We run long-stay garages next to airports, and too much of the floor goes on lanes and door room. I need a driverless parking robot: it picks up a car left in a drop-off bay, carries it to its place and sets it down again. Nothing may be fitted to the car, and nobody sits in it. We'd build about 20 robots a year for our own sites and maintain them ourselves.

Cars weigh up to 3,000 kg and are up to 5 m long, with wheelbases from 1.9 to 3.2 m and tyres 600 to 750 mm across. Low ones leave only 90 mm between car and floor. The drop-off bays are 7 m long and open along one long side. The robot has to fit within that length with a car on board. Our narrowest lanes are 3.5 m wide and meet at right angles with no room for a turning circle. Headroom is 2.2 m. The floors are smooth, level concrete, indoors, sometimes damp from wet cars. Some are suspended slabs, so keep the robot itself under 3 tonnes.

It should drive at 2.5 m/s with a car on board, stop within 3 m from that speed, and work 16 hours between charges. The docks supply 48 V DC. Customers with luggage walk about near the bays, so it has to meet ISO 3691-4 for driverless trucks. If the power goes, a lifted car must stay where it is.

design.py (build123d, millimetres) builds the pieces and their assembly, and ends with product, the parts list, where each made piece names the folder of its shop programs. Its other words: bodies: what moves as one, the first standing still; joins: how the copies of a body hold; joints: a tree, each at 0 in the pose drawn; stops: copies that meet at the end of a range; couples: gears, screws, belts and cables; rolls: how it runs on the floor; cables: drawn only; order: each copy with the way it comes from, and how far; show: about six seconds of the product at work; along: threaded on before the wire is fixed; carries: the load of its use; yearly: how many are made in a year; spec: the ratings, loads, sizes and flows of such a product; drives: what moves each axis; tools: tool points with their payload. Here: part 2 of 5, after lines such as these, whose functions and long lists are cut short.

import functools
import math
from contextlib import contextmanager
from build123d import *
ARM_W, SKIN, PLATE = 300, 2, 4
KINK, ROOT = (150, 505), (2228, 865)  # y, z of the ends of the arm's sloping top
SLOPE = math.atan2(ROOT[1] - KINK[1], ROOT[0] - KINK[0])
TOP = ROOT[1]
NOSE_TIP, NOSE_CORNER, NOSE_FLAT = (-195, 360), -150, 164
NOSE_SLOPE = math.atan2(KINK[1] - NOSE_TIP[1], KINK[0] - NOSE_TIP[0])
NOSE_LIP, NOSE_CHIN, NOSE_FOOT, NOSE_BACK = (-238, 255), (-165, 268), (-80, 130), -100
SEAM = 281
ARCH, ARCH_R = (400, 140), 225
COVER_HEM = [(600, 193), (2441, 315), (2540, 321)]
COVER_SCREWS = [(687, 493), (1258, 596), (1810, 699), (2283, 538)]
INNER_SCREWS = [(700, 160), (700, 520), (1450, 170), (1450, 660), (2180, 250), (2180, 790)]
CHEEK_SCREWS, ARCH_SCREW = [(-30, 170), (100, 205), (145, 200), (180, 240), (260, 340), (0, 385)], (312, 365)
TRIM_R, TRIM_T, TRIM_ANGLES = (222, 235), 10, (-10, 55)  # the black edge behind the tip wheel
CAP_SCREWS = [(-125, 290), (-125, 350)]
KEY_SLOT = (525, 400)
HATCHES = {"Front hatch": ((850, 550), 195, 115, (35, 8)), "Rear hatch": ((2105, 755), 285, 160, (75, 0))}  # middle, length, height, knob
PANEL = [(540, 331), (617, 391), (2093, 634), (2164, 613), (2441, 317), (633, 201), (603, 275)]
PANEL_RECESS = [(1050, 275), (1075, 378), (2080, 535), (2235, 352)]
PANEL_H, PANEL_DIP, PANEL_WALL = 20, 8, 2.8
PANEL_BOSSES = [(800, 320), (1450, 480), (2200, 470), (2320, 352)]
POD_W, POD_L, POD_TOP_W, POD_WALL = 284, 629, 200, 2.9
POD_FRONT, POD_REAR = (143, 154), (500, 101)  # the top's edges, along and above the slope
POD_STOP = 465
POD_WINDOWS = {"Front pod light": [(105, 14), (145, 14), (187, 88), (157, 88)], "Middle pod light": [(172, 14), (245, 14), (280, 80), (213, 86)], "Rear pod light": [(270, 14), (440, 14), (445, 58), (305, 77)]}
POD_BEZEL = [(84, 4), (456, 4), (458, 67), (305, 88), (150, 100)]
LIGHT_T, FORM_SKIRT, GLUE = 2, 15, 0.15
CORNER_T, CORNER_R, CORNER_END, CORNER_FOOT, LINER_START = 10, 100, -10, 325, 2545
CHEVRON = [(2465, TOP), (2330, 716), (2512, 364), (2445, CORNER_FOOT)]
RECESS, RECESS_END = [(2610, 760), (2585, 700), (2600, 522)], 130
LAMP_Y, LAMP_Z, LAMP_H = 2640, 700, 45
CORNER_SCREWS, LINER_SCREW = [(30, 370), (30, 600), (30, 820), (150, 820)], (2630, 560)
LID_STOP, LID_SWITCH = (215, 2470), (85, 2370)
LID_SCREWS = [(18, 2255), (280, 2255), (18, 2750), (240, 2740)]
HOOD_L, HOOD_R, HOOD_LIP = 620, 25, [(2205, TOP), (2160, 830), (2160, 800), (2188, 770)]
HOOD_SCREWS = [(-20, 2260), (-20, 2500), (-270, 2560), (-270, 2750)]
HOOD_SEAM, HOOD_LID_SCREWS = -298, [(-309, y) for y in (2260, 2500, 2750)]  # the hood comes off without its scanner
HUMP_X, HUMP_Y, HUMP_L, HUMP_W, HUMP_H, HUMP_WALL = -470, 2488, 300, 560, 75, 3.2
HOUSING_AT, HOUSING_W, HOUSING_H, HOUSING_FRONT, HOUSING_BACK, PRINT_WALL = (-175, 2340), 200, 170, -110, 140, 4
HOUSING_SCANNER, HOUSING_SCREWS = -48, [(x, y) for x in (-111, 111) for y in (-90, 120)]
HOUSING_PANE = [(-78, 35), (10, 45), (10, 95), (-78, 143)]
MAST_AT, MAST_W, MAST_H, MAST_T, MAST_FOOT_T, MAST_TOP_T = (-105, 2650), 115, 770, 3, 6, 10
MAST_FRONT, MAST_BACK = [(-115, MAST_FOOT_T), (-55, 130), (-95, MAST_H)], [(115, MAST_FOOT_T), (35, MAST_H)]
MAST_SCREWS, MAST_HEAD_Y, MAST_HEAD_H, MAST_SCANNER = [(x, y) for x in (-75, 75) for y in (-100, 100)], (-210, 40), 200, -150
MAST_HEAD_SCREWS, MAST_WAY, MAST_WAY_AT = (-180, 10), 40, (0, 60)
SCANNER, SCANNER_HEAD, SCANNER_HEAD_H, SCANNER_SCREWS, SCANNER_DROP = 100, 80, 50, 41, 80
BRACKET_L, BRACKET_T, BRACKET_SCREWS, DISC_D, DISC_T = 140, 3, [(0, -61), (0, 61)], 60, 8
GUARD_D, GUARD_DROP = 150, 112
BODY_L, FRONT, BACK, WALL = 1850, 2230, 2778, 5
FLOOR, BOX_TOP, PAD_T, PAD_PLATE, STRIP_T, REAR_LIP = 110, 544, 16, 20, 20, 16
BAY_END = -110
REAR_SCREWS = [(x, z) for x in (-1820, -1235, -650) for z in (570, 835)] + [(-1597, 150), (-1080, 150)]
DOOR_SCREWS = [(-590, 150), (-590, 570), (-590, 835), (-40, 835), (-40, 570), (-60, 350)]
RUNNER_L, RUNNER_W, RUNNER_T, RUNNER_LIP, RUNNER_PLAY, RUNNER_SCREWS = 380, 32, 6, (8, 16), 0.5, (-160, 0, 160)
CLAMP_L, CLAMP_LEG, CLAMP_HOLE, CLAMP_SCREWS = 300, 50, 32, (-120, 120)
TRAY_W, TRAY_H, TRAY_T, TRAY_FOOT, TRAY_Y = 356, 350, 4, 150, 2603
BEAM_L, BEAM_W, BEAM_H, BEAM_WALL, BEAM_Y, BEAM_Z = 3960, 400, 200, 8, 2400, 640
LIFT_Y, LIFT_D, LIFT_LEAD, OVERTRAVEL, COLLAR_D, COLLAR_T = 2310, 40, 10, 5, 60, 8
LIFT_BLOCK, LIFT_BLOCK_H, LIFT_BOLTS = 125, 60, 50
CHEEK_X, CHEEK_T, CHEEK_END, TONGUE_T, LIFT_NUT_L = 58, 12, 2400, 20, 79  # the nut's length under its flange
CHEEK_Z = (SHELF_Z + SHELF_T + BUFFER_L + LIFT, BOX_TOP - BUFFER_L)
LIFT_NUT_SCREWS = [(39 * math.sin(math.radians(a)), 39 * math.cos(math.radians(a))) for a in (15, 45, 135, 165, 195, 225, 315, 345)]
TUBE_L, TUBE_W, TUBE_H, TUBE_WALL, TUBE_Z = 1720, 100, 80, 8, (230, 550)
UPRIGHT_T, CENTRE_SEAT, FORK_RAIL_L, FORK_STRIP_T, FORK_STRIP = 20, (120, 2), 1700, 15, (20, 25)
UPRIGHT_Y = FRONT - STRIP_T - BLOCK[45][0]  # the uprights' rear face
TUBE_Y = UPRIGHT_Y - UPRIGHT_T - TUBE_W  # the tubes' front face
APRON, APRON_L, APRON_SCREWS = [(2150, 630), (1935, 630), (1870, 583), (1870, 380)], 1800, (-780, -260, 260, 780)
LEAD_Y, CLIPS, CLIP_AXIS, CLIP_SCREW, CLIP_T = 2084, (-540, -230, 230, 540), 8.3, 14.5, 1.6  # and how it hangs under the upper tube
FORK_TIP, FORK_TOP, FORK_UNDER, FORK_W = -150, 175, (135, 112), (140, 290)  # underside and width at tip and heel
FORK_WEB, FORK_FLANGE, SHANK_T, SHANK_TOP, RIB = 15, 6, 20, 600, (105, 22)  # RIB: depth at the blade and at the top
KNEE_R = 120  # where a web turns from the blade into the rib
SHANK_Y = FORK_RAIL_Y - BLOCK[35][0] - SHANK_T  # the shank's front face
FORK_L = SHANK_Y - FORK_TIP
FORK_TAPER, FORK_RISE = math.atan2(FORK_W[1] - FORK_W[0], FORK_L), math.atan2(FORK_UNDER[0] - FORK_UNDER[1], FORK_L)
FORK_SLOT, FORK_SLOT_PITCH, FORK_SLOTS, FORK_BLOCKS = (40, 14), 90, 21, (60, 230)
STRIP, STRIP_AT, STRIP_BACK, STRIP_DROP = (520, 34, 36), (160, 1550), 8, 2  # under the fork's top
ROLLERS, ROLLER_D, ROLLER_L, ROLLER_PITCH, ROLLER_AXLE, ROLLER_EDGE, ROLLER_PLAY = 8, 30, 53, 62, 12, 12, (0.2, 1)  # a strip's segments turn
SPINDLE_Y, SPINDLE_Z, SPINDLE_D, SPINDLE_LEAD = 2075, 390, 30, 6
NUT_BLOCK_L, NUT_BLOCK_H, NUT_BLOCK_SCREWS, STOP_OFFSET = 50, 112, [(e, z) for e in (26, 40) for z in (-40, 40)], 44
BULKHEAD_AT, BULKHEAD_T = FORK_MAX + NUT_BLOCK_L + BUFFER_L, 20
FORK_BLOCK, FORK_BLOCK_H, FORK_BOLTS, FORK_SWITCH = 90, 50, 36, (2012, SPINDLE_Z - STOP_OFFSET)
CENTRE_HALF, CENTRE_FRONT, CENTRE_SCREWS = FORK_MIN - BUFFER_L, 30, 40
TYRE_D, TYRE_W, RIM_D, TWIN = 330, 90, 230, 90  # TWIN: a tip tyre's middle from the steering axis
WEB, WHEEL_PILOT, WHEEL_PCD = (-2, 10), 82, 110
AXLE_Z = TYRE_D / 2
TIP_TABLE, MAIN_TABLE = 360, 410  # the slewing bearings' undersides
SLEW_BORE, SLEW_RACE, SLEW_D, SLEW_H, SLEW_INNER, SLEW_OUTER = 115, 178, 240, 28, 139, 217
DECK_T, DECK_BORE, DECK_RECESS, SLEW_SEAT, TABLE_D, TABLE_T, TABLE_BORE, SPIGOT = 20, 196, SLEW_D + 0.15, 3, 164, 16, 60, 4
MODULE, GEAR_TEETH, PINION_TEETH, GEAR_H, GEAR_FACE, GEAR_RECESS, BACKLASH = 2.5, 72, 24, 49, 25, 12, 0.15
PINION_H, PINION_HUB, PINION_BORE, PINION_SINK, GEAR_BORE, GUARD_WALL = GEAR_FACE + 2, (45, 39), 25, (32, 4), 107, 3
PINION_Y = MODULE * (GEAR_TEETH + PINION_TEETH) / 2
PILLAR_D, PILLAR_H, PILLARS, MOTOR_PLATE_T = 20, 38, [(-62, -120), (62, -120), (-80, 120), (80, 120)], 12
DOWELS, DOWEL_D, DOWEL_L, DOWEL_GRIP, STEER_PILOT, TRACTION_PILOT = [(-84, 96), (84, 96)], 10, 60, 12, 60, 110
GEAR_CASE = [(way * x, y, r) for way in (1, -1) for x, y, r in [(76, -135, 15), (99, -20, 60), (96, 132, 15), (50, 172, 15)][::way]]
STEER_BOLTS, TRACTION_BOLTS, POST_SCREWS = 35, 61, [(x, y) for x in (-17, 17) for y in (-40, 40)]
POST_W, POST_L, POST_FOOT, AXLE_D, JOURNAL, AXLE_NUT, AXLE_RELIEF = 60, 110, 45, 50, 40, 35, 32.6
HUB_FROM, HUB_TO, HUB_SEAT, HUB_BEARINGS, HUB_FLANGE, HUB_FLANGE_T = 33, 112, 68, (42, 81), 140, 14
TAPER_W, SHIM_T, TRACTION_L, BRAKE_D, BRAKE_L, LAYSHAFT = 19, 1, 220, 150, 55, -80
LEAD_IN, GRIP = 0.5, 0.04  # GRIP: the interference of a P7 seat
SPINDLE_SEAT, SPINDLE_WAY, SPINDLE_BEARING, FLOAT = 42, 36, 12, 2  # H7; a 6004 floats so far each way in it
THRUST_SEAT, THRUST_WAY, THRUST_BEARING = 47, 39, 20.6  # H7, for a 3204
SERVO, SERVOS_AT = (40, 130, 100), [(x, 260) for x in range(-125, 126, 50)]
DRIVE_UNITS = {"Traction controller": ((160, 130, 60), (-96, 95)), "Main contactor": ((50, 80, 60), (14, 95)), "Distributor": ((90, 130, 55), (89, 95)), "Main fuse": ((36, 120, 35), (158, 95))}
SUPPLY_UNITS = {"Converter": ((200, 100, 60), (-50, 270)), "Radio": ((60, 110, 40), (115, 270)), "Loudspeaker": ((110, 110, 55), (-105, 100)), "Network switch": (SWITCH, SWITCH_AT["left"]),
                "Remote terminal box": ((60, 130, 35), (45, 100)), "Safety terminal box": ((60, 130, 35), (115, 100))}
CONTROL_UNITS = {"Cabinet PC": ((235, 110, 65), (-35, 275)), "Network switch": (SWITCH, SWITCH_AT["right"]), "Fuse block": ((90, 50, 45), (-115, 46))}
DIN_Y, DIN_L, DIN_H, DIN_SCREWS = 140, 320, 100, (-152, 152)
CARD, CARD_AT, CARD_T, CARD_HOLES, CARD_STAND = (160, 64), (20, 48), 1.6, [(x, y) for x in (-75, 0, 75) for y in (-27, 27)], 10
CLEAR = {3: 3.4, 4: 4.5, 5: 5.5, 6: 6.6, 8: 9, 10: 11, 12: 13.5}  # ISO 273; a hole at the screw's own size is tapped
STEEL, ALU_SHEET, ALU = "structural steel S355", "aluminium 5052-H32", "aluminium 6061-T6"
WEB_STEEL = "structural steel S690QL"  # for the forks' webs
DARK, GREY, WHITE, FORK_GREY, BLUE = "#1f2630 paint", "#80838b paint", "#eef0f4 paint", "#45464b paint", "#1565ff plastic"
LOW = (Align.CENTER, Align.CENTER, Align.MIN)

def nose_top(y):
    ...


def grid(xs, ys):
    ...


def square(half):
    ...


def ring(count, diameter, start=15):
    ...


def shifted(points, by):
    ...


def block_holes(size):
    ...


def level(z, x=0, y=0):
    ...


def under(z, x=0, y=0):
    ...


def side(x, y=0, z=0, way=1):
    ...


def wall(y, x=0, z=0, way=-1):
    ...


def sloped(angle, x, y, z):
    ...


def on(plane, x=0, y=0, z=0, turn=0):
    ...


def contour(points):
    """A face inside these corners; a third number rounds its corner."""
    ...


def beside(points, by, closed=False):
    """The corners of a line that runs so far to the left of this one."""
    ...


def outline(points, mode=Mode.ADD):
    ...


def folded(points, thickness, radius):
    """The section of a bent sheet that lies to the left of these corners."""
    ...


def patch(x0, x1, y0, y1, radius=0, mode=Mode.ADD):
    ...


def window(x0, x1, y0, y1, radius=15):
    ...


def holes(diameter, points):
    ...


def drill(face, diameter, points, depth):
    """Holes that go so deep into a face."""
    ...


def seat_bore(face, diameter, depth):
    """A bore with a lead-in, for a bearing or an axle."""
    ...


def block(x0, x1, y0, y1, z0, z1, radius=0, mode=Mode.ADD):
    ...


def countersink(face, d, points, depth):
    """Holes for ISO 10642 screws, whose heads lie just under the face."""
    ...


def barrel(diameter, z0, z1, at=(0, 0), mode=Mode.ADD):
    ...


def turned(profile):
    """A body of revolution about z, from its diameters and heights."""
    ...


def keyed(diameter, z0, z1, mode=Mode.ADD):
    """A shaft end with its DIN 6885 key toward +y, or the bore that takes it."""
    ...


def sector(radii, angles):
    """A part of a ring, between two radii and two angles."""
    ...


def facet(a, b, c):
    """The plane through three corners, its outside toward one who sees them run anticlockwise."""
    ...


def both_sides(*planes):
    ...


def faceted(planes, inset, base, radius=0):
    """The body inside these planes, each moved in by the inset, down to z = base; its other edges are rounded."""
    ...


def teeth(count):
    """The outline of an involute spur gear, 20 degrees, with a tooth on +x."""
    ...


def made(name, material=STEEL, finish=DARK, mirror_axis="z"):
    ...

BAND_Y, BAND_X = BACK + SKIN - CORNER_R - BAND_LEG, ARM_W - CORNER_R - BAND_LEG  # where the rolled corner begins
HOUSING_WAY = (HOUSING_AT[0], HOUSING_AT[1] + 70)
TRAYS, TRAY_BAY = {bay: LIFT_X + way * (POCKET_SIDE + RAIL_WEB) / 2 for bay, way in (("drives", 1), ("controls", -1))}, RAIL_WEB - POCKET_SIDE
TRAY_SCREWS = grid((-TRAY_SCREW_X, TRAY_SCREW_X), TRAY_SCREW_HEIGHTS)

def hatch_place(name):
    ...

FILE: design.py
@made("Centre upright", mirror_axis="x")
def make_centre_upright():
    width, depth = CENTRE_SEAT
    with BuildPart() as plate:
        with BuildSketch():
            RectangleRounded(140, TUBE_Z[1] - TUBE_Z[0] + 40, 10)
            holes(8, grid([0], (-CENTRE_SCREWS, CENTRE_SCREWS)))
        extrude(amount=UPRIGHT_T)
        block(-80, 80, -width / 2, width / 2, UPRIGHT_T - depth, UPRIGHT_T, mode=Mode.SUBTRACT)
    return plate.part


@made("Tongue cheek")
def make_tongue_cheek():
    with BuildPart() as plate:
        with BuildSketch():
            low, high = CHEEK_Z
            outline([(UPRIGHT_Y, low - 90), (FRONT - 15, low, 30), (CHEEK_END, low), (CHEEK_END, high), (UPRIGHT_Y, high)])
        extrude(amount=CHEEK_T / 2, both=True)
    return plate.part


@made("Tongue")
def make_tongue():
    with BuildPart() as plate:
        with BuildSketch():
            patch(CHEEK_T / 2 - CHEEK_X, CHEEK_X - CHEEK_T / 2, UPRIGHT_Y - LIFT_Y, 70)
            holes(64, [(0, 0)])
            holes(8, LIFT_NUT_SCREWS)
        extrude(amount=TONGUE_T / 2, both=True)
    return plate.part


@made("Spindle bulkhead")
def make_spindle_bulkhead():
    low, high, back, front = TUBE_Z[0] + TUBE_H / 2, TUBE_Z[1] - TUBE_H / 2, TUBE_Y + TUBE_W, TUBE_Y - 38
    with BuildPart() as plate:
        with BuildSketch():
            outline([(TUBE_Y + 15, low), (back, low), (back, high), (TUBE_Y + 15, high), (front, high - 50), (front, low + 50)])
            window(front - 30, SPINDLE_Y + 18, SPINDLE_Z - 18, SPINDLE_Z + 18, 18)
            holes(8, shifted(square(FORK_BOLTS), (SPINDLE_Y, SPINDLE_Z)))
            holes(6, [(SPINDLE_Y, SPINDLE_Z + STOP_OFFSET)])
            holes(12, [FORK_SWITCH])
            window(LEAD_Y - 11, LEAD_Y + 21, high - 19, high + 10, 6)
        extrude(amount=BULKHEAD_T / 2, both=True)
    return plate.part


def thrust_block(size, height, bearing, way, width, bolts, screw):
    with BuildPart() as housing:
        block(-size / 2, size / 2, -size / 2, size / 2, -height, 0)
        seat_bore(Plane.XY, bearing, width)  # H7
        drill(Plane.XY, way, [(0, 0)], height)
        drill(Plane.XY, CLEAR[screw], square(bolts), height)
    return housing.part


@made("Lift thrust block", "steel C45", "zinc steel", "x")
def make_lift_thrust_block():
    return thrust_block(LIFT_BLOCK, LIFT_BLOCK_H, 72, 64, 30.2, LIFT_BOLTS, 10)


@made("Stop collar", "steel C45", "blackened steel", "x")
def make_stop_collar():
    with BuildPart() as collar:
        turned([(30.2, 0), (COLLAR_D, 0), (COLLAR_D, COLLAR_T - 1), (COLLAR_D - 2, COLLAR_T), (30.2, COLLAR_T)])
    return collar.part


@made("Fork thrust block", ALU, "aluminium", "x")
def make_fork_thrust_block():
    return thrust_block(FORK_BLOCK, FORK_BLOCK_H, THRUST_SEAT, THRUST_WAY, THRUST_BEARING, FORK_BOLTS, 8)


@made("Centre block", ALU, "aluminium")
def make_centre_block():
    back = UPRIGHT_Y - UPRIGHT_T + CENTRE_SEAT[1] - SPINDLE_Y
    with BuildPart() as seat:
        block(-CENTRE_FRONT, back, -NUT_BLOCK_H / 2, NUT_BLOCK_H / 2, -CENTRE_HALF, CENTRE_HALF)
        for face in (level(CENTRE_HALF), under(-CENTRE_HALF)):  # each seat carries a spindle of its own
            seat_bore(face, SPINDLE_SEAT, SPINDLE_BEARING + 2 * FLOAT)
            drill(face, 6, [(0, STOP_OFFSET)], 13)
        drill(level(CENTRE_HALF), SPINDLE_WAY, [(0, 0)], 2 * CENTRE_HALF)
        drill(side(back), CLEAR[8], grid((-CENTRE_SCREWS, CENTRE_SCREWS), [0]), back + CENTRE_FRONT)
    return seat.part


@made("Nut block", ALU, "aluminium", "y")
def make_nut_block():
    front = SHANK_Y + SHANK_T - SPINDLE_Y
    with BuildPart() as carrier:
        block(front, 35, -NUT_BLOCK_H / 2, NUT_BLOCK_H / 2, -NUT_BLOCK_L, 0)
        seat_bore(Plane.XY, 38.2, NUT_BLOCK_L)
        drill(Plane.XY, 6, ring(4, 50, 45), 18)
        drill(side(front, way=-1), 8, [(z, e - NUT_BLOCK_L) for e, z in NUT_BLOCK_SCREWS], 20)
    return carrier.part


@made("Carriage cover", ALU_SHEET, "#d9dce3 paint", "x")
def make_carriage_cover():
    with BuildPart() as cover:
        with BuildSketch(Plane.YZ):
            folded(APRON, SKIN, 3)
        extrude(amount=APRON_L / 2, both=True)
        drill(level(APRON[0][1]), CLEAR[8], grid(APRON_SCREWS, [TUBE_Y + TUBE_W / 2]), SKIN)
    return cover.part


# ================================================================ forks: a welded box blade whose webs run up the shank as ribs
ROLLER_PLACES = [(k - (ROLLERS - 1) / 2) * ROLLER_PITCH for k in range(ROLLERS)]
STRIP_Z, STRIP_SCREWS = FORK_TOP - STRIP_DROP - STRIP[1] / 2, [ROLLER_PLACES[k] for k in (0, 2, -3, -1)]
ROLLER_AXIS = side(0, STRIP[1] / 2 - ROLLER_EDGE, STRIP[2] - ROLLER_EDGE)  # in the strip
AXLE_SCREWS = (8 - STRIP[0] / 2, STRIP[0] / 2 - 8)


def web_profile(length):
    outline([(-length, FORK_UNDER[0]), (0, FORK_UNDER[1]), (0, SHANK_TOP - 15), (-RIB[1], SHANK_TOP - 15, 8), (-RIB[0], FORK_TOP, KNEE_R), (-length, FORK_TOP)])


@made("Fork inner web", WEB_STEEL, FORK_GREY)
def make_fork_inner_web():
    with BuildPart() as web:
        with BuildSketch():
            web_profile(FORK_L)
            holes(8, [(y + at - SHANK_Y, STRIP_Z) for at in STRIP_AT for y in STRIP_SCREWS])
        extrude(amount=FORK_WEB / 2, both=True)
    return web.part


@made("Fork outer web", WEB_STEEL, FORK_GREY)
def make_fork_outer_web():
    length = FORK_L / math.cos(FORK_TAPER) - 1
    with BuildPart() as web:
        with BuildSketch():
            web_profile(length)
            for k in range(FORK_SLOTS):
                along = 80 + k * FORK_SLOT_PITCH
                middle = (FORK_TOP + FORK_UNDER[0] - along * math.tan(FORK_RISE)) / 2
                window(along - length - FORK_SLOT[0] / 2, along - length + FORK_SLOT[0] / 2, middle - FORK_SLOT[1] / 2, middle + FORK_SLOT[1] / 2, 4)
        extrude(amount=FORK_WEB / 2, both=True)
    return web.part


@made("Fork flange", finish=FORK_GREY)
def make_fork_flange():
    with BuildPart() as flange:
        with BuildSketch():
            outline([(FORK_WEB, -FORK_L), (FORK_W[0] - FORK_WEB, -FORK_L), (FORK_W[1] - FORK_WEB, 0), (FORK_WEB, 0)])
        extrude(amount=FORK_FLANGE / 2, both=True)
    return flange.part


@made("Fork shank", finish=FORK_GREY)
def make_fork_shank():
    with BuildPart() as shank:
        with BuildSketch():
            outline([(-6, FORK_UNDER[1]), (FORK_W[1] + 6, FORK_UNDER[1]), (FORK_W[1] + 6, SHANK_TOP + 5, 10), (-6, SHANK_TOP + 5, 10)])
            window(85, 245, 310, 470, 30)
            holes(CLEAR[10], [p for at in grid(FORK_BLOCKS, TUBE_Z) for p in shifted(block_holes(35), at)])
            holes(CLEAR[8], shifted(NUT_BLOCK_SCREWS, (0, SPINDLE_Z)))
        extrude(amount=SHANK_T / 2, both=True)
    return shank.part


@made("Tyre strip", ALU, "#17181b paint", "x")
def make_tyre_strip():
    """A comb whose lugs carry the rollers' axle: bored in the two end lugs, cradled in the others."""
    length, height, depth = STRIP
    _, axle_y, axle_z = ROLLER_AXIS.origin
    with BuildPart() as strip:
        block(-length / 2, length / 2, -height / 2, height / 2, 0, depth)
        fillet(strip.edges().filter_by(Axis.X).group_by(Axis.Z)[-1].sort_by(Axis.Y)[-1], ROLLER_EDGE)
        with Locations((0, 0, STRIP_BACK)), GridLocations(ROLLER_PITCH, 1, ROLLERS, 1):
            Box(ROLLER_L + ROLLER_PLAY[1], height, depth, align=LOW, mode=Mode.SUBTRACT)
        drill(on(ROLLER_AXIS, z=length / 2), ROLLER_AXLE, [(0, 0)], length)
        block(ROLLER_PLACES[0], ROLLER_PLACES[-1], axle_y - ROLLER_AXLE / 2, axle_y + ROLLER_AXLE / 2, axle_z, depth, mode=Mode.SUBTRACT)
        drill(wall(-height / 2), 5, grid(AXLE_SCREWS, [axle_z]), height / 2 + axle_y)
        countersink(level(STRIP_BACK), 8, grid(STRIP_SCREWS, [0]), STRIP_BACK)
    return strip.part


@made("Tyre roller", "acetal (POM)", "#17181b plastic", "z")
def make_tyre_roller():
    bore, half = ROLLER_AXLE + ROLLER_PLAY[0], ROLLER_L / 2
    with BuildPart() as roller:
        turned([(bore, -half), (ROLLER_D - 2, -half), (ROLLER_D, 1 - half), (ROLLER_D, half - 1), (ROLLER_D - 2, half), (bore, half)])
    return roller.part


@made("Fork tip", "PA12", "#55565b plastic", "x")
def make_fork_tip():
    half, height = FORK_W[0] / 2, FORK_TOP - FORK_UNDER[0]
    with BuildPart() as tip:
        with BuildSketch(Plane.YZ):
            outline([(0, 0), (0, height), (-6, height), (-18, height - 14), (-18, 0)])
        extrude(amount=half, both=True)
        block(-half - 14, half + 14, -42, -0.5, 0, 8, 14)  # the lip that meets an obstacle first
        block(FORK_WEB + 0.3 - half, half - FORK_WEB - 0.3, 0, 35, FORK_FLANGE + 0.3, height - FORK_FLANGE - 0.2)
    return tip.part


# ================================================================ steering and wheels
@made("Turntable", "steel C45", "zinc steel", "x")
def make_turntable():
    with BuildPart() as table:
        turned([(TABLE_BORE + 2, -TABLE_T), (TABLE_D - 2, -TABLE_T), (TABLE_D, 1 - TABLE_T), (TABLE_D, 0), (SLEW_BORE - 0.06, 0), (SLEW_BORE - 0.06, SPIGOT - 1), (SLEW_BORE - 2.06, SPIGOT), (TABLE_BORE, SPIGOT), (TABLE_BORE, 1 - TABLE_T)])  # H7, for the gearbox's spigot
        drill(Plane.XY, CLEAR[8], ring(12, SLEW_INNER), TABLE_T)
        drill(level(SPIGOT), CLEAR[12], POST_SCREWS, TABLE_T + SPIGOT)
    return table.part


GEAR_SCREWS = [p for k, p in enumerate(ring(12, SLEW_INNER)) if k % 3 != 1]


@made("Ring gear", "alloy steel 42CrMo4", "blackened steel", "x")
def make_ring_gear():
    with BuildPart() as gear:
        with BuildSketch(level(GEAR_H - GEAR_FACE)):
            teeth(GEAR_TEETH)
        extrude(amount=GEAR_FACE)
        barrel(TABLE_D - 4, 0, GEAR_H - GEAR_FACE)
        turned([(0, -SPIGOT), (SLEW_BORE - 2.06, -SPIGOT), (SLEW_BORE - 0.06, 1 - SPIGOT), (SLEW_BORE - 0.06, 0), (0, 0)])  # pilot in the bearing
        drill(level(GEAR_H), GEAR_BORE, [(0, 0)], GEAR_H + SPIGOT)
        drill(level(GEAR_H), SLEW_INNER + 17, [(0, 0)], GEAR_RECESS)
        drill(level(GEAR_H - GEAR_RECESS), CLEAR[8], GEAR_SCREWS, GEAR_H - GEAR_RECESS)
    return gear.part


@made("Pinion", "alloy steel 42CrMo4", "blackened steel", "x")
def make_pinion():
    with BuildPart() as pinion:
        with BuildSketch():
            teeth(PINION_TEETH)
        extrude(amount=PINION_H)
        barrel(PINION_HUB[0], PINION_H, PINION_HUB[1])
        keyed(PINION_BORE, 0, PINION_HUB[1], Mode.SUBTRACT)
        drill(under(0), PINION_SINK[0], [(0, 0)], PINION_SINK[1])
    return pinion.part


@made("Pillar", ALU, "aluminium", "x")
def make_pillar():
    with BuildPart() as pillar:
        turned([(CLEAR[8], 0), (PILLAR_D, 0), (PILLAR_D, PILLAR_H - 0.5), (PILLAR_D - 1, PILLAR_H), (CLEAR[8], PILLAR_H)])
    return pillar.part


@made("Gear guard", "PA12", "black plastic", "x")
def make_gear_guard():
    with BuildPart() as guard:
        with BuildSketch():
            outline(GEAR_CASE)
            offset(amount=-GUARD_WALL, mode=Mode.SUBTRACT)
        extrude(amount=0.5 - PILLAR_H)
    return guard.part


def motor_plate(driven):
    """The pilots are H7, bored in one set-up with the dowels' holes."""
    with BuildPart() as plate:
        with BuildSketch():
            outline(GEAR_CASE)
            holes(DOWEL_D, DOWELS)
            holes(6, shifted(square(STEER_BOLTS), (0, PINION_Y)))
            holes(CLEAR[8], PILLARS)
            if driven:
                holes(8, square(TRACTION_BOLTS))
        extrude(amount=MOTOR_PLATE_T / 2, both=True)
        seat_bore(level(MOTOR_PLATE_T / 2, 0, PINION_Y), STEER_PILOT, MOTOR_PLATE_T)
        if driven:
            seat_bore(level(MOTOR_PLATE_T / 2), TRACTION_PILOT, MOTOR_PLATE_T)
    return plate.part


@made("Tip motor plate", finish="zinc steel", mirror_axis="x")
def make_tip_motor_plate():
    return motor_plate(driven=False)


@made("Main motor plate", finish="zinc steel", mirror_axis="x")
def make_main_motor_plate():
    return motor_plate(driven=True)


POST_H = TIP_TABLE - TABLE_T - AXLE_Z


@made("King post", finish=DARK)
def make_king_post():
    with BuildPart() as post:
        block(-POST_L / 2, POST_L / 2, -POST_FOOT, POST_H, -POST_W / 2, POST_W / 2)
        seat_bore(level(POST_W / 2), AXLE_D, POST_W)  # H7
        drill(wall(POST_H, way=1), 12, [(y, x) for x, y in POST_SCREWS], 30)
    return post.part


AXLE_THREAD, AXLE_END = HUB_BEARINGS[1] + TAPER_W, HUB_TO + 2


@made("Axle", "alloy steel 42CrMo4", "bright steel")
def make_axle():
    press, journal = AXLE_D + 0.06, JOURNAL + 0.01  # s6 and k6
    half = [(press, POST_W / 2), (AXLE_D, POST_W / 2 + 1), (AXLE_D, HUB_BEARINGS[0] - 1), (AXLE_D - 2, HUB_BEARINGS[0]), (journal, HUB_BEARINGS[0]), (journal, AXLE_THREAD - 3), (JOURNAL - 2, AXLE_THREAD - 2),
            (AXLE_RELIEF, AXLE_THREAD - 2), (AXLE_RELIEF, AXLE_THREAD + 1), (AXLE_NUT, AXLE_THREAD + 1), (AXLE_NUT, AXLE_END - 1.5), (AXLE_NUT - 3, AXLE_END), (0, AXLE_END)]  # M35 x 1.5 for the lock nut
    with BuildPart() as axle:
        turned(half + [(d, -z) for d, z in half[::-1]])
    return axle.part


@made("Hub", "steel C45", "blackened steel", "x")
def make_hub():
    face, barrel_d = TWIN + WEB[0], WHEEL_PILOT - 0.1
    inner, outer, seat = HUB_BEARINGS[0] + TAPER_W, HUB_BEARINGS[1], HUB_SEAT - GRIP
    with BuildPart() as hub:
        turned([(HUB_SEAT + 1, HUB_FROM), (barrel_d - 2, HUB_FROM), (barrel_d, HUB_FROM + 1), (barrel_d, face - HUB_FLANGE_T), (HUB_FLANGE, face - HUB_FLANGE_T), (HUB_FLANGE, face), (barrel_d, face), (barrel_d, HUB_TO - 1), (barrel_d - 2, HUB_TO),
                (HUB_SEAT + 1, HUB_TO), (seat, HUB_TO - LEAD_IN), (seat, outer), (HUB_SEAT - 7, outer), (HUB_SEAT - 7, inner), (seat, inner), (seat, HUB_FROM + LEAD_IN)])
        drill(level(face), 12, ring(6, WHEEL_PCD, 30), HUB_FLANGE_T)
    return hub.part


@made("Hub spacer", "steel C45", "bright steel", "x")
def make_hub_spacer():
    length = HUB_BEARINGS[1] - HUB_BEARINGS[0] - TAPER_W - SHIM_T
    with BuildPart() as spacer:
        turned([(JOURNAL + 0.2, 0), (46, 0), (46, length), (JOURNAL + 0.2, length)])
    return spacer.part


@made("Hub cap", ALU, "aluminium", "x")
def make_hub_cap():
    with BuildPart() as cap:
        plug = HUB_SEAT + 0.05
        turned([(60, -8), (plug - 1, -8), (plug, -7), (plug, 0), (74, 0), (74, 4), (56, 13), (0, 13), (0, 5), (60, 5)])
    return cap.part


@made("Rim", ALU, "polished aluminium", "x")
def make_rim():
    half = TYRE_W / 2
    with BuildPart() as rim:
        turned([(WHEEL_PILOT, WEB[0]), (190, WEB[0]), (200, WEB[0] - 5), (206, -half), (RIM_D - 2, -half), (RIM_D, 2 - half), (RIM_D, half - 2), (RIM_D - 2, half),
                (216, half), (200, half - 7), (184, WEB[1] + 7), (168, WEB[1]), (WHEEL_PILOT, WEB[1])])
        drill(level(WEB[1]), CLEAR[12], ring(6, WHEEL_PCD, 30), WEB[1] - WEB[0])
    return rim.part


# ================================================================ covers
ARM_SLOPE = sloped(SLOPE, ARM_W / 2, *KINK)  # the arm's top, from its front end
SEAM_AT, ROOT_AT = ((y - KINK[0]) / math.cos(SLOPE) for y in (SEAM, ROOT[0]))


def under_slope(along, depth):
    return tuple(ARM_SLOPE.from_local_coords((0, along, -depth)))[1:]


@made("Arm cover right", ALU_SHEET, GREY, "x")
def make_arm_cover_right():
    bend = 2 * SKIN
    with BuildPart() as cover:
        with BuildSketch(side(ARM_W - SKIN)):
            front = under_slope(SEAM_AT, bend)
            outline([front, (front[0], 300), *COVER_HEM, (COVER_HEM[-1][0], TOP - bend), (ROOT[0] + 4, TOP - bend), (ROOT[0] + 4, TOP - bend - 3), under_slope(ROOT_AT, bend + 3), under_slope(ROOT_AT, bend)])
            holes(2 * ARCH_R, [ARCH])
            for name, (_, length, height, _) in HATCHES.items():
                with Locations(hatch_place(name)):
                    RectangleRounded(length + 4, height + 4, 8, mode=Mode.SUBTRACT)
            with Locations(KEY_SLOT):
                SlotOverall(50, 14, rotation=90, mode=Mode.SUBTRACT)
            holes(CLEAR[8], COVER_SCREWS)
            holes(CLEAR[4], [ARCH_SCREW])
            holes(CLEAR[6], PANEL_BOSSES)
        extrude(amount=SKIN)
        with BuildSketch(Plane(ARM_SLOPE.from_local_coords((0, ROOT_AT, 0)), (1, 0, 0), -ARM_SLOPE.y_dir)):
            folded([(ARM_W / 2, -bend - 2), (ARM_W / 2, 0), (-ARM_W / 2, 0)], SKIN, SKIN)
        extrude(amount=ROOT_AT - SEAM_AT)
        with BuildSketch(ARM_SLOPE):
            patch(-120, 120, 200, 490, 20)  # under the pod
        extrude(amount=-SKIN, mode=Mode.SUBTRACT)
    return cover.part


@made("Arm cover left", ALU_SHEET, GREY, "x")
def make_arm_cover_left():
    return mirror(make_arm_cover_right(), Plane.YZ)


@made("Arm inner cover", ALU_SHEET, GREY)
def make_arm_inner_cover():
    with BuildPart() as cover:
        with BuildSketch():
            front, back = under_slope(SEAM_AT, SKIN + 0.1), under_slope(ROOT_AT, SKIN + 0.1)
            outline([front, (front[0], ARCH[1]), (ARCH[0] + ARCH_R, ARCH[1]), (ARCH[0] + ARCH_R, NOSE_FOOT[1]), (back[0], NOSE_FOOT[1]), back])
            holes(2 * ARCH_R, [ARCH])
            holes(CLEAR[4], INNER_SCREWS)
        extrude(amount=SKIN / 2, both=True)
    return cover.part


def hatch(name):
    _, length, height, knob = HATCHES[name]
    with BuildPart() as lid:
        with BuildSketch():
            RectangleRounded(length, height, 6)
            holes(6, [knob])  # tapped: the knob's thread passes it once and then stays captive
        extrude(amount=SKIN / 2, both=True)
    return lid.part


@made("Front hatch", ALU_SHEET, GREY)
def make_front_hatch():
    return hatch("Front hatch")


@made("Rear hatch", ALU_SHEET, GREY)
def make_rear_hatch():
    return hatch("Rear hatch")


@made("Hatch tongue", "PA12", "black plastic", "y")
def make_hatch_tongue():
    """From the edge of the window in the arm's plate, and inward from the hatch: its tip hooks behind the plate."""
    with BuildPart() as tongue:
        with BuildSketch(Plane.XZ):
            outline([(1, 0), (26, 0), (26, -3), (8, -9), (-12, -9), (-12, -PLATE - 1.5), (-10, -PLATE - 0.2), (-8, -PLATE - 0.2), (1, -PLATE - 1.5)])
        extrude(amount=22, both=True)
    return tongue.part


@made("Arch trim", "ABS", "black plastic")
def make_arch_trim():
    with BuildPart() as trim:
        with BuildSketch():
            sector(TRIM_R, TRIM_ANGLES)
        extrude(amount=TRIM_T / 2, both=True)
    return trim.part


NOSE_LINE = [under_slope(SEAM_AT - 1.5, 0), KINK, NOSE_TIP]


@made("Nose cheek", ALU_SHEET, GREY)
def make_nose_cheek():
    back, kink, _ = beside(NOSE_LINE, SKIN)
    with BuildPart() as cheek:
        with BuildSketch():
            outline([back, kink, (NOSE_CORNER, nose_top(NOSE_CORNER) - SKIN / math.cos(NOSE_SLOPE)), NOSE_CHIN, NOSE_FOOT, (ARCH[0] - ARCH_R, NOSE_FOOT[1]), (ARCH[0] - ARCH_R, ARCH[1]), (back[0], ARCH[1])])
            holes(2 * ARCH_R, [ARCH])
            holes(CLEAR[4], CHEEK_SCREWS)
            holes(CLEAR[4], CAP_SCREWS)
        extrude(amount=SKIN / 2, both=True)
    return cheek.part


@made("Nose top", ALU_SHEET, GREY, "x")
def make_nose_top():
    with BuildPart() as top:
        with BuildSketch(Plane.YZ):
            folded(NOSE_LINE, SKIN, 3)
        extrude(amount=ARM_W / 2, both=True)
        with BuildSketch(sloped(NOSE_SLOPE, 0, *NOSE_TIP)):
            for way in (-1, 1):
                outline([(way * NOSE_FLAT / 2, 0), (way * ARM_W / 2, 0), (way * ARM_W / 2, (NOSE_CORNER - NOSE_TIP[0]) / math.cos(NOSE_SLOPE))])
        extrude(amount=-SKIN, mode=Mode.SUBTRACT)
    return top.part


NOSE_HALF = ARM_W / 2 - SKIN
NOSE_FACETS = [facet((0, *NOSE_LIP), (1, *NOSE_LIP), (0, NOSE_TIP[0], NOSE_TIP[1] - SKIN)),
               *both_sides(facet((NOSE_FLAT / 2, NOSE_TIP[0], NOSE_TIP[1] - SKIN), (ARM_W / 2, *NOSE_CHIN), (ARM_W / 2, NOSE_CORNER, nose_top(NOSE_CORNER) - SKIN)))]
LIGHT_Z = 268


@made("Nose cap", "PA12", GREY, "x")
def make_nose_cap():
    roof = sloped(NOSE_SLOPE, 0, *NOSE_TIP).offset(-SKIN)
    with BuildPart() as cap:
        add(faceted([*NOSE_FACETS, roof, wall(NOSE_BACK, way=1), *both_sides(side(NOSE_HALF))], 0, NOSE_LIP[1]))
        add(faceted([*NOSE_FACETS, roof, wall(0, way=1), *both_sides(side(NOSE_HALF - 10))], PRINT_WALL, NOSE_LIP[1] + PRINT_WALL), mode=Mode.SUBTRACT)
        drill(side(NOSE_HALF), 3.4, CAP_SCREWS, 16)
        drill(side(-NOSE_HALF + 16), 3.4, CAP_SCREWS, 16)
        drill(wall(NOSE_LIP[0]), 10, [(0, LIGHT_Z)], 20)
    return cap.part


def rounded_rim(points, inset, z, radius=14):
    """An outline drawn in by the inset, with round corners, at height z."""
    return contour([(*p, radius) for p in beside(points[::-1], inset, closed=True)]).moved(Pos(0, 0, z))


def panel_body(inset, base):
    """The side panel's outside, or with an inset its inside, down to z = base."""
    shift, top = inset * math.sqrt(2), PANEL_H - inset
    with BuildPart() as body:
        loft([rounded_rim(PANEL, shift + z, z, 14 - shift / 2) for z in (base, top)], ruled=True)
        loft([rounded_rim(PANEL_RECESS, 2 * PANEL_DIP - inset / 4, top - PANEL_DIP), rounded_rim(PANEL_RECESS, -2 - inset / 4, top + 1)], ruled=True, mode=Mode.SUBTRACT)
        fillet([e for e in body.edges() if e.bounding_box().size.Z < 0.01 and e.center().Z > base + 1 and e.center().Z > top - 1], 9 - inset)
    return body.part


@made("Side panel right", "ABS", "#eef0f4 plastic", "x")
def make_side_panel_right():
    with BuildPart() as panel:
        add(panel_body(0, 0))
        add(panel_body(PANEL_WALL, -1), mode=Mode.SUBTRACT)
    return panel.part


@made("Side panel left", "ABS", "#eef0f4 plastic", "x")
def make_side_panel_left():
    return mirror(make_side_panel_right(), Plane.YZ)


POD_NOSE, POD_ROOF = facet((0, 0, 0), (1, 0, 0), (0, *POD_FRONT)), facet((0, *POD_FRONT), (1, *POD_FRONT), (0, *POD_REAR))
POD_SIDE = facet((POD_W / 2, 0, 0), (POD_W / 2, 1, 0), (POD_TOP_W / 2, 0, POD_FRONT[1]))
POD_FACETS = [POD_NOSE, POD_ROOF, facet((0, *POD_REAR), (1, *POD_REAR), (0, POD_L, 0)),
              *both_sides(POD_SIDE, facet((100, 0, 0), (POD_W / 2, 40, 0), (62, *POD_FRONT)), facet((POD_W / 2, 480, 0), (85, POD_L, 0), (80, *POD_REAR)))]
POD_STOP_SEAT = on(POD_ROOF, 0, POD_STOP - POD_FRONT[0])
POD_SIDE_HOLES = [(sum(p[0] for p in w) / 4, sum(p[1] for p in w) / 4) for w in POD_WINDOWS.values()]


def pod_body(inset, base):
    return faceted(POD_FACETS, inset, base, 10 - inset)


@made("Pod", "ABS", "#202125 plastic", "x")
def make_pod():
    with BuildPart() as pod:
        add(pod_body(0, 0))
        add(pod_body(POD_WALL, -1), mode=Mode.SUBTRACT)
        drill(POD_STOP_SEAT, 22.3, [(0, 0)], POD_WALL)
        drill(POD_ROOF, 25, [(0, 90)], POD_WALL)
        drill(POD_NOSE, 25, [(0, 70), (0, 140)], POD_WALL)
        drill(POD_SIDE, 20, POD_SIDE_HOLES, POD_WALL)
        drill(facet((-POD_W / 2, 0, 0), (-POD_W / 2, -1, 0), (-POD_TOP_W / 2, 0, POD_FRONT[1])), 20, [(-u, v) for u, v in POD_SIDE_HOLES], POD_WALL)
    return pod.part


def light_panel(points):
    with BuildPart() as pane:
        with BuildSketch():
            outline([(*p, 4) for p in points])
        extrude(amount=LIGHT_T / 2, both=True)
    return pane.part


@made("Front pod light", "acrylic", BLUE)
def make_front_pod_light():
    return light_panel(POD_WINDOWS["Front pod light"])


@made("Middle pod light", "acrylic", BLUE)
def make_middle_pod_light():
    return light_panel(POD_WINDOWS["Middle pod light"])


@made("Rear pod light", "acrylic", BLUE)
def make_rear_pod_light():
    return light_panel(POD_WINDOWS["Rear pod light"])


@made("Pod bezel", "acrylic", "#6f7f96 plastic")
def make_pod_bezel():
    with BuildPart() as bezel:
        with BuildSketch():
            outline([(*p, 8) for p in POD_BEZEL])
            for corners in POD_WINDOWS.values():
                outline([(*p, 4.5) for p in beside(corners, -0.5, closed=True)], Mode.SUBTRACT)
        extrude(amount=LIGHT_T / 2, both=True)
    return bezel.part


@made("Pod nose light", "acrylic", BLUE)
def make_pod_nose_light():
    return light_panel([(-62, 25), (62, 25), (40, 202), (-40, 202)])


@made("Pod roof light", "acrylic", BLUE)
def make_pod_roof_light():
    return light_panel([(-40, 6), (40, 6), (26, 280), (-26, 280)])

def round_corner(out, start, end):
    """A line round the rear corner, so far outside the covers."""
    return [(ARM_W + out, start), (ARM_W + out, BACK + SKIN + out), (end, BACK + SKIN + out)]


@made("Corner cover right", "ABS", "#eef0f4 plastic", "x")
def make_corner_cover_right():
    with BuildPart() as cover:
        with BuildSketch(level(CORNER_FOOT)):
            folded(round_corner(CORNER_T, FRONT, CORNER_END), CORNER_T, CORNER_R)
        extrude(amount=TOP - CORNER_FOOT)
        with BuildSketch(side(RECESS_END)):
            outline([(FRONT, TOP), *CHEVRON, (FRONT, CORNER_FOOT)])
            outline([*RECESS, (BACK + 50, RECESS[-1][1]), (BACK + 50, RECESS[0][1])])  # the recess is a window on the liner
        extrude(amount=ARM_W, mode=Mode.SUBTRACT)
        drill(wall(BACK + SKIN), 11, CORNER_SCREWS, CORNER_T)  # the liner's screws pass here
    return cover.part


@made("Corner cover left", "ABS", "#eef0f4 plastic", "x")
def make_corner_cover_left():
    return mirror(make_corner_cover_right(), Plane.YZ)


LAMP_WAY = (BAND_Y + 10, LAMP_Z + LAMP_H / 2)


@made("Corner liner right", ALU_SHEET, WHITE, "x")
def make_corner_liner_right():
    with BuildPart() as liner:
        with BuildSketch(level(CORNER_FOOT)):
            folded(round_corner(0, LINER_START, CORNER_END), SKIN, CORNER_R - SKIN)
        extrude(amount=TOP - SKIN - CORNER_FOOT)
        drill(wall(BACK), CLEAR[4], CORNER_SCREWS, SKIN)
        drill(side(ARM_W), CLEAR[4], [LINER_SCREW], SKIN)
        drill(side(ARM_W), 10, [LAMP_WAY], SKIN)
    return liner.part


@made("Corner liner left", ALU_SHEET, WHITE, "x")
def make_corner_liner_left():
    return mirror(make_corner_liner_right(), Plane.YZ)


@made("Corner lid", ALU_SHEET, GREY)
def make_corner_lid():
    with BuildPart() as lid:
        with BuildSketch():
            outline([(1, ROOT[0] + 1), (ARM_W - 0.5, ROOT[0] + 1), (ARM_W - 0.5, BACK + 1.5, CORNER_R), (1, BACK + 1.5)])
            holes(22.3, [LID_STOP, LID_SWITCH])
            holes(CLEAR[4], LID_SCREWS)
        extrude(amount=SKIN / 2, both=True)
    return lid.part


ANTENNA_AT = (HOUSING_WAY[0], HOUSING_WAY[1] + 40)


def hood_sheet(x0, x1, *openings):
    with BuildPart() as deck:
        with BuildSketch(side(x0)):
            folded([(BACK + SKIN - 0.5, TOP), *HOOD_LIP], SKIN, HOOD_R)
        extrude(amount=x1 - x0)
        for diameter, points in openings:
            drill(level(TOP), diameter, points, SKIN)
    return deck.part


@made("Hood deck right", ALU_SHEET, WHITE, "x")
def make_hood_deck_right():
    return hood_sheet(HOOD_SEAM + 1, 0, (CLEAR[4], HOOD_SCREWS + shifted(HOUSING_SCREWS, HOUSING_AT)), (40, [HOUSING_WAY]))


@made("Hood deck left", ALU_SHEET, WHITE, "x")
def make_hood_deck_left():
    return mirror(hood_sheet(HOOD_SEAM + 1, 0, (CLEAR[4], HOOD_SCREWS), (CLEAR[8], shifted(MAST_SCREWS, MAST_AT)), (MAST_WAY + 10, shifted([MAST_WAY_AT], MAST_AT)), (CLEAR[12], [ANTENNA_AT])), Plane.YZ)


@made("Hood lid right", ALU_SHEET, WHITE, "x")
def make_hood_lid_right():
    return hood_sheet(-HOOD_L, HOOD_SEAM, (CLEAR[4], HOOD_LID_SCREWS))


@made("Hood lid left", ALU_SHEET, WHITE, "x")
def make_hood_lid_left():
    return mirror(make_hood_lid_right(), Plane.YZ)


HUMP_ROOF = facet((0, 50 - HUMP_W / 2, HUMP_H), (1, 50 - HUMP_W / 2, HUMP_H), (0, HUMP_W / 2, HUMP_H - 35))
HUMP_FACETS = [HUMP_ROOF, facet((0, -HUMP_W / 2, 0), (1, -HUMP_W / 2, 0), (0, 50 - HUMP_W / 2, HUMP_H)), facet((0, HUMP_W / 2, 0), (-1, HUMP_W / 2, 0), (0, HUMP_W / 2 - 12, HUMP_H)),
               facet((HUMP_L / 2, 0, 0), (HUMP_L / 2, 1, 0), (HUMP_L / 2 - 55, 0, HUMP_H)), facet((-HUMP_L / 2, 0, 0), (-HUMP_L / 2, -1, 0), (12 - HUMP_L / 2, 0, HUMP_H))]
HANDLE_SEAT, HANDLE_SCREWS = on(HUMP_ROOF, 0, 70), [(-45, 0), (45, 0)]


def hood_body(inset, base):
    return faceted(HUMP_FACETS, inset, base, 28 - inset)


@made("Hood right", "ABS", "#eef0f4 plastic", "x")
def make_hood_right():
    with BuildPart() as hood:
        add(hood_body(0, 0))
        add(hood_body(HUMP_WALL, -1), mode=Mode.SUBTRACT)
        drill(HANDLE_SEAT, CLEAR[5], HANDLE_SCREWS, HUMP_WALL)
    return hood.part


@made("Hood left", "ABS", "#eef0f4 plastic", "x")
def make_hood_left():
    return mirror(make_hood_right(), Plane.YZ)


@made("Rear cover right", ALU_SHEET, WHITE, "x")
def make_rear_cover_right():
    with BuildPart() as cover:
        with BuildSketch(side(-BODY_L)):
            folded([(BACK + SKIN, FLOOR - 5), (BACK + SKIN, TOP), (BEAM_Y + BEAM_W / 2 + 8, TOP)], SKIN, SKIN)
        extrude(amount=BODY_L - HOOD_L - 2)
        drill(wall(BACK), CLEAR[4], REAR_SCREWS, SKIN)
        with BuildSketch(wall(BACK)):  # vents for the two trays
            with Locations(*grid(TRAYS.values(), (190, 440))), GridLocations(1, 20, 1, 4):
                SlotOverall(240, 8)
        extrude(amount=-SKIN, mode=Mode.SUBTRACT)
    return cover.part


@made("Rear cover left", ALU_SHEET, WHITE, "x")
def make_rear_cover_left():
    return mirror(make_rear_cover_right(), Plane.YZ)


@made("Battery door", ALU_SHEET, WHITE)
def make_battery_door():
    with BuildPart() as door:
        with BuildSketch():
            edge = CORNER_END - 2
            outline([(-HOOD_L, FLOOR - 5, 4), (BAY_END, FLOOR - 5, 4), (BAY_END, CORNER_FOOT, 10), (edge, CORNER_FOOT, 4), (edge, TOP - SKIN - 1), (-HOOD_L, TOP - SKIN - 1)])
            holes(CLEAR[4], DOOR_SCREWS)
        extrude(amount=SKIN / 2, both=True)
    return door.part


# ================================================================ scanner mounts and mast
def scanner_seat(top, y):
    drill(level(top), SCANNER_HEAD + 2, [(0, y)], PRINT_WALL)
    drill(level(top), CLEAR[4], shifted(square(SCANNER_SCREWS), (0, y)), PRINT_WALL)


@made("Scanner housing", "PA12", "#9a9da4 paint", "x")
def make_scanner_housing():
    half, front, back, top = HOUSING_W / 2, HOUSING_FRONT, HOUSING_BACK, HOUSING_H
    facets = [level(top), wall(front), wall(back, way=1), facet((0, 12, top), (1, 12, top), (0, back, 60)),
              *both_sides(side(half), facet((half - 25, front, 0), (half, front + 25, 0), (half, front + 25, 1)), facet((half, 0, top - 22), (half, 1, top - 22), (half - 22, 0, top)))]
    with BuildPart() as housing:
        add(faceted(facets, 0, 0))
        block(-half - 20, half + 20, front, back, 0, PRINT_WALL, 10)
        add(faceted(facets, PRINT_WALL, -1), mode=Mode.SUBTRACT)
        scanner_seat(top, HOUSING_SCANNER)
        drill(level(PRINT_WALL), CLEAR[4], HOUSING_SCREWS, PRINT_WALL)
    return housing.part


@made("Scanner visor", "acrylic", "#17181b plastic")
def make_scanner_visor():
    return light_panel([(-68, 18), (68, 18), (68, HOUSING_H - 4), (-68, HOUSING_H - 4)])


@made("Housing pane", "acrylic", "#7fa6f5 plastic")
def make_housing_pane():
    return light_panel(HOUSING_PANE)


@made("Scanner bracket", "steel DC01", DARK, "x")
def make_scanner_bracket():
    half = SCANNER / 2 + BRACKET_T
    with BuildPart() as bracket:
        with BuildSketch(Plane.XZ):
            folded([(-half, 25), (-half, -SCANNER_DROP), (half, -SCANNER_DROP), (half, 25)], BRACKET_T, BRACKET_T)
        extrude(amount=BRACKET_L / 2, both=True)
        with BuildSketch(Plane.YZ):
            heel = 20 - SCANNER_DROP
            outline([(-BRACKET_L / 2, -SCANNER_DROP), (BRACKET_L / 2, -SCANNER_DROP), (BRACKET_L / 2, heel), (20, 25, 12), (-20, 25, 12), (-BRACKET_L / 2, heel)])
            holes(CLEAR[8], [(0, 0)])
        extrude(amount=half, both=True, mode=Mode.INTERSECT)
        drill(level(BRACKET_T - SCANNER_DROP), CLEAR[6], BRACKET_SCREWS, BRACKET_T)
    return bracket.part


@made("Clamp disc", ALU, "aluminium", "x")
def make_clamp_disc():
    with BuildPart() as disc:
        turned([(CLEAR[8], 0), (DISC_D, 0), (DISC_D, DISC_T - 2), (DISC_D - 4, DISC_T), (CLEAR[8], DISC_T)])
    return disc.part


GUARD_SCREWS = [(-12, 35), (12, 35)]


@made("Scanner guard", "steel DC01", "#d9dce3 paint", "x")
def make_scanner_guard():
    back = SCANNER / 2
    with BuildPart() as guard:
        with BuildSketch(Plane.YZ):
            folded([(back + BRACKET_T, 22), (back + BRACKET_T, GUARD_DROP), (back - 20, GUARD_DROP)], BRACKET_T, BRACKET_T)
        extrude(amount=22, both=True)
        with BuildSketch(level(GUARD_DROP - BRACKET_T)):
            Circle(GUARD_D / 2)
            window(-GUARD_D, GUARD_D, back - 10, GUARD_D, 0)
            holes(SCANNER_HEAD - 20, [(0, -10)])
        extrude(amount=BRACKET_T)
        drill(wall(back), CLEAR[5], GUARD_SCREWS, BRACKET_T)
    return guard.part


MAST_IN = MAST_W / 2 - MAST_T


@made("Mast foot", ALU_SHEET, GREY, "x")
def make_mast_foot():
    with BuildPart() as foot:
        with BuildSketch():
            RectangleRounded(180, 250, 12)
            holes(MAST_WAY, [MAST_WAY_AT])
            holes(CLEAR[8], MAST_SCREWS)
        extrude(amount=MAST_FOOT_T)
    return foot.part


@made("Mast side", ALU_SHEET, GREY)
def make_mast_side():
    with BuildPart() as plate:
        with BuildSketch():
            outline([MAST_FRONT[0], (*MAST_FRONT[1], 6), MAST_FRONT[2], *MAST_BACK[::-1]])
        extrude(amount=MAST_T / 2, both=True)
    return plate.part


def shortened(line, by=1.6):
    """A line with a gap for the weld at each end."""
    ends = [tuple(Vector(a) + (Vector(b) - Vector(a)).normalized() * by)[:2] for a, b in (line[:2], line[:-3:-1])]
    return [ends[0], *line[1:-1], ends[1]]


def mast_strip(line):
    with BuildPart() as strip:
        with BuildSketch(Plane.YZ):
            folded(shortened(line), MAST_T, 6)
        extrude(amount=MAST_IN, both=True)
    return strip.part


@made("Mast front", ALU_SHEET, GREY, "x")
def make_mast_front():
    return mast_strip(MAST_FRONT[::-1])


@made("Mast back", ALU_SHEET, GREY, "x")
def make_mast_back():
    return mast_strip(MAST_BACK)


BEACON_AT, BEACON_SCREWS = (0, -157), [(-30, 0), (30, 0)]


@made("Mast top", ALU_SHEET, GREY, "x")
def make_mast_top():
    with BuildPart() as plate:
        with BuildSketch():
            patch(-MAST_W / 2, MAST_W / 2, MAST_HEAD_Y[0] + PRINT_WALL + 0.5, MAST_HEAD_Y[1] - PRINT_WALL - 0.5)
            holes(MAST_WAY, [(0, -30)])
            holes(14, [BEACON_AT])
            holes(CLEAR[5], shifted(BEACON_SCREWS, BEACON_AT))
        extrude(amount=MAST_TOP_T)
        for face in (side(MAST_W / 2), side(12 - MAST_W / 2)):
            drill(face, 4, grid(MAST_HEAD_SCREWS, [MAST_TOP_T / 2]), 12)
    return plate.part


@made("Mast head", "PA12", GREY, "x")
def make_mast_head():
    (front, back), half = MAST_HEAD_Y, MAST_W / 2 + PRINT_WALL + 0.1
    facets = [level(MAST_HEAD_H), wall(front), wall(back, way=1), facet((0, -94, MAST_HEAD_H), (1, -94, MAST_HEAD_H), (0, back, 50)), *both_sides(side(half))]
    with BuildPart() as head:
        add(faceted(facets, 0, -4, 3))
        add(faceted(facets, PRINT_WALL, -5), mode=Mode.SUBTRACT)
        scanner_seat(MAST_HEAD_H, MAST_SCANNER)
        drill(side(half), CLEAR[4], grid(MAST_HEAD_SCREWS, [MAST_TOP_T / 2]), 2 * half)
    return head.part


# ================================================================ battery slide, trays and interface card
@made("Battery runner", "acetal (POM)", "white plastic", "x")
def make_battery_runner():
    """The battery slides on it, guided by the lip toward +y."""
    lip, height = RUNNER_LIP
    with BuildPart() as runner:
        block(-RUNNER_L / 2, RUNNER_L / 2, -RUNNER_W, lip, 0, height)
        block(-RUNNER_L / 2, RUNNER_L / 2, -RUNNER_W, 0, RUNNER_T, height, mode=Mode.SUBTRACT)
        countersink(level(RUNNER_T), 5, grid(RUNNER_SCREWS, [-RUNNER_W / 2]), RUNNER_T)
    return runner.part


@made("Battery clamp", "galvanised steel DX51D", "zinc steel", "x")
def make_battery_clamp():
    with BuildPart() as clamp:
        with BuildSketch(Plane.YZ):
            folded([(0, CLAMP_LEG), (0, 0), (CLAMP_LEG, 0)], PLATE, PLATE)
        extrude(amount=CLAMP_L / 2, both=True)
        for face in (level(PLATE), wall(PLATE, way=1)):
            drill(face, CLEAR[8], grid(CLAMP_SCREWS, [CLAMP_HOLE]), PLATE)
    return clamp.part


def ears(size, at=(0, 0)):
    return shifted([(0, -size[1] / 2 - 7), (0, size[1] / 2 + 7)], at)


def tray(units, more=()):
    with BuildPart() as sheet:
        with BuildSketch(Plane.YZ):
            folded([(0, -TRAY_FOOT), (0, 0), (TRAY_H, 0)][::-1], TRAY_T, TRAY_T)
        extrude(amount=TRAY_W / 2, both=True)
        for diameter, points in [(CLEAR[5], TRAY_SCREWS), (4, [p for unit in units for p in ears(*unit)]), *more]:
            drill(Plane.XY, diameter, points, TRAY_T)
    return sheet.part


@made("Drive tray", "galvanised steel DX51D", "zinc steel", "x")
def make_drive_tray():
    return tray([*DRIVE_UNITS.values(), *((SERVO, at) for at in SERVOS_AT)])


@made("Supply tray", "galvanised steel DX51D", "zinc steel", "x")
def make_supply_tray():
    return tray(SUPPLY_UNITS.values())


@made("Control tray", "galvanised steel DX51D", "zinc steel", "x")
def make_control_tray():
    return tray(CONTROL_UNITS.values(), [(4, grid(DIN_SCREWS, [DIN_Y])), (3, shifted(CARD_HOLES, CARD_AT))])


@made("Interface card", "FR4", "green", "x")
def make_interface_card():
    with BuildPart() as card:
        with BuildSketch():
            Rectangle(*CARD)
            holes(3.2, CARD_HOLES)
        extrude(amount=CARD_T)
    return card.part


# ================================================================ bought: fasteners
# Screws are class 10.9; all but those of the covers go in with medium threadlocker
CAP_HEAD = {3: (5.5, 2.5), 4: (7, 3), 5: (8.5, 4), 6: (10, 5), 8: (13, 6), 10: (16, 8), 12: (18, 10)}  # ISO 4762: head, key
BUTTON_HEAD = {4: (7.6, 2.2, 2.5), 5: (9.5, 2.75, 3), 6: (10.5, 3.3, 4), 8: (14, 4.4, 5), 10: (17.5, 5.5, 6)}  # ISO 7380: head, its height, key


def make_socket_screw(d, length, button):
    with BuildPart() as screw:
        head, high, key = BUTTON_HEAD[d] if button else (CAP_HEAD[d][0], d, CAP_HEAD[d][1])
        crown = [(head, 0.15 * high), (0.85 * head, 0.55 * high), (1.25 * key, high)] if button else [(head, high)]
        turned([(0, -length), (d, -length), (d, 0), (head, 0), *crown, (0, high)])
        with BuildSketch(level(high)):
            RegularPolygon(key / 2, 6, major_radius=False)
        extrude(amount=-0.55 * high, mode=Mode.SUBTRACT)
    return screw.part
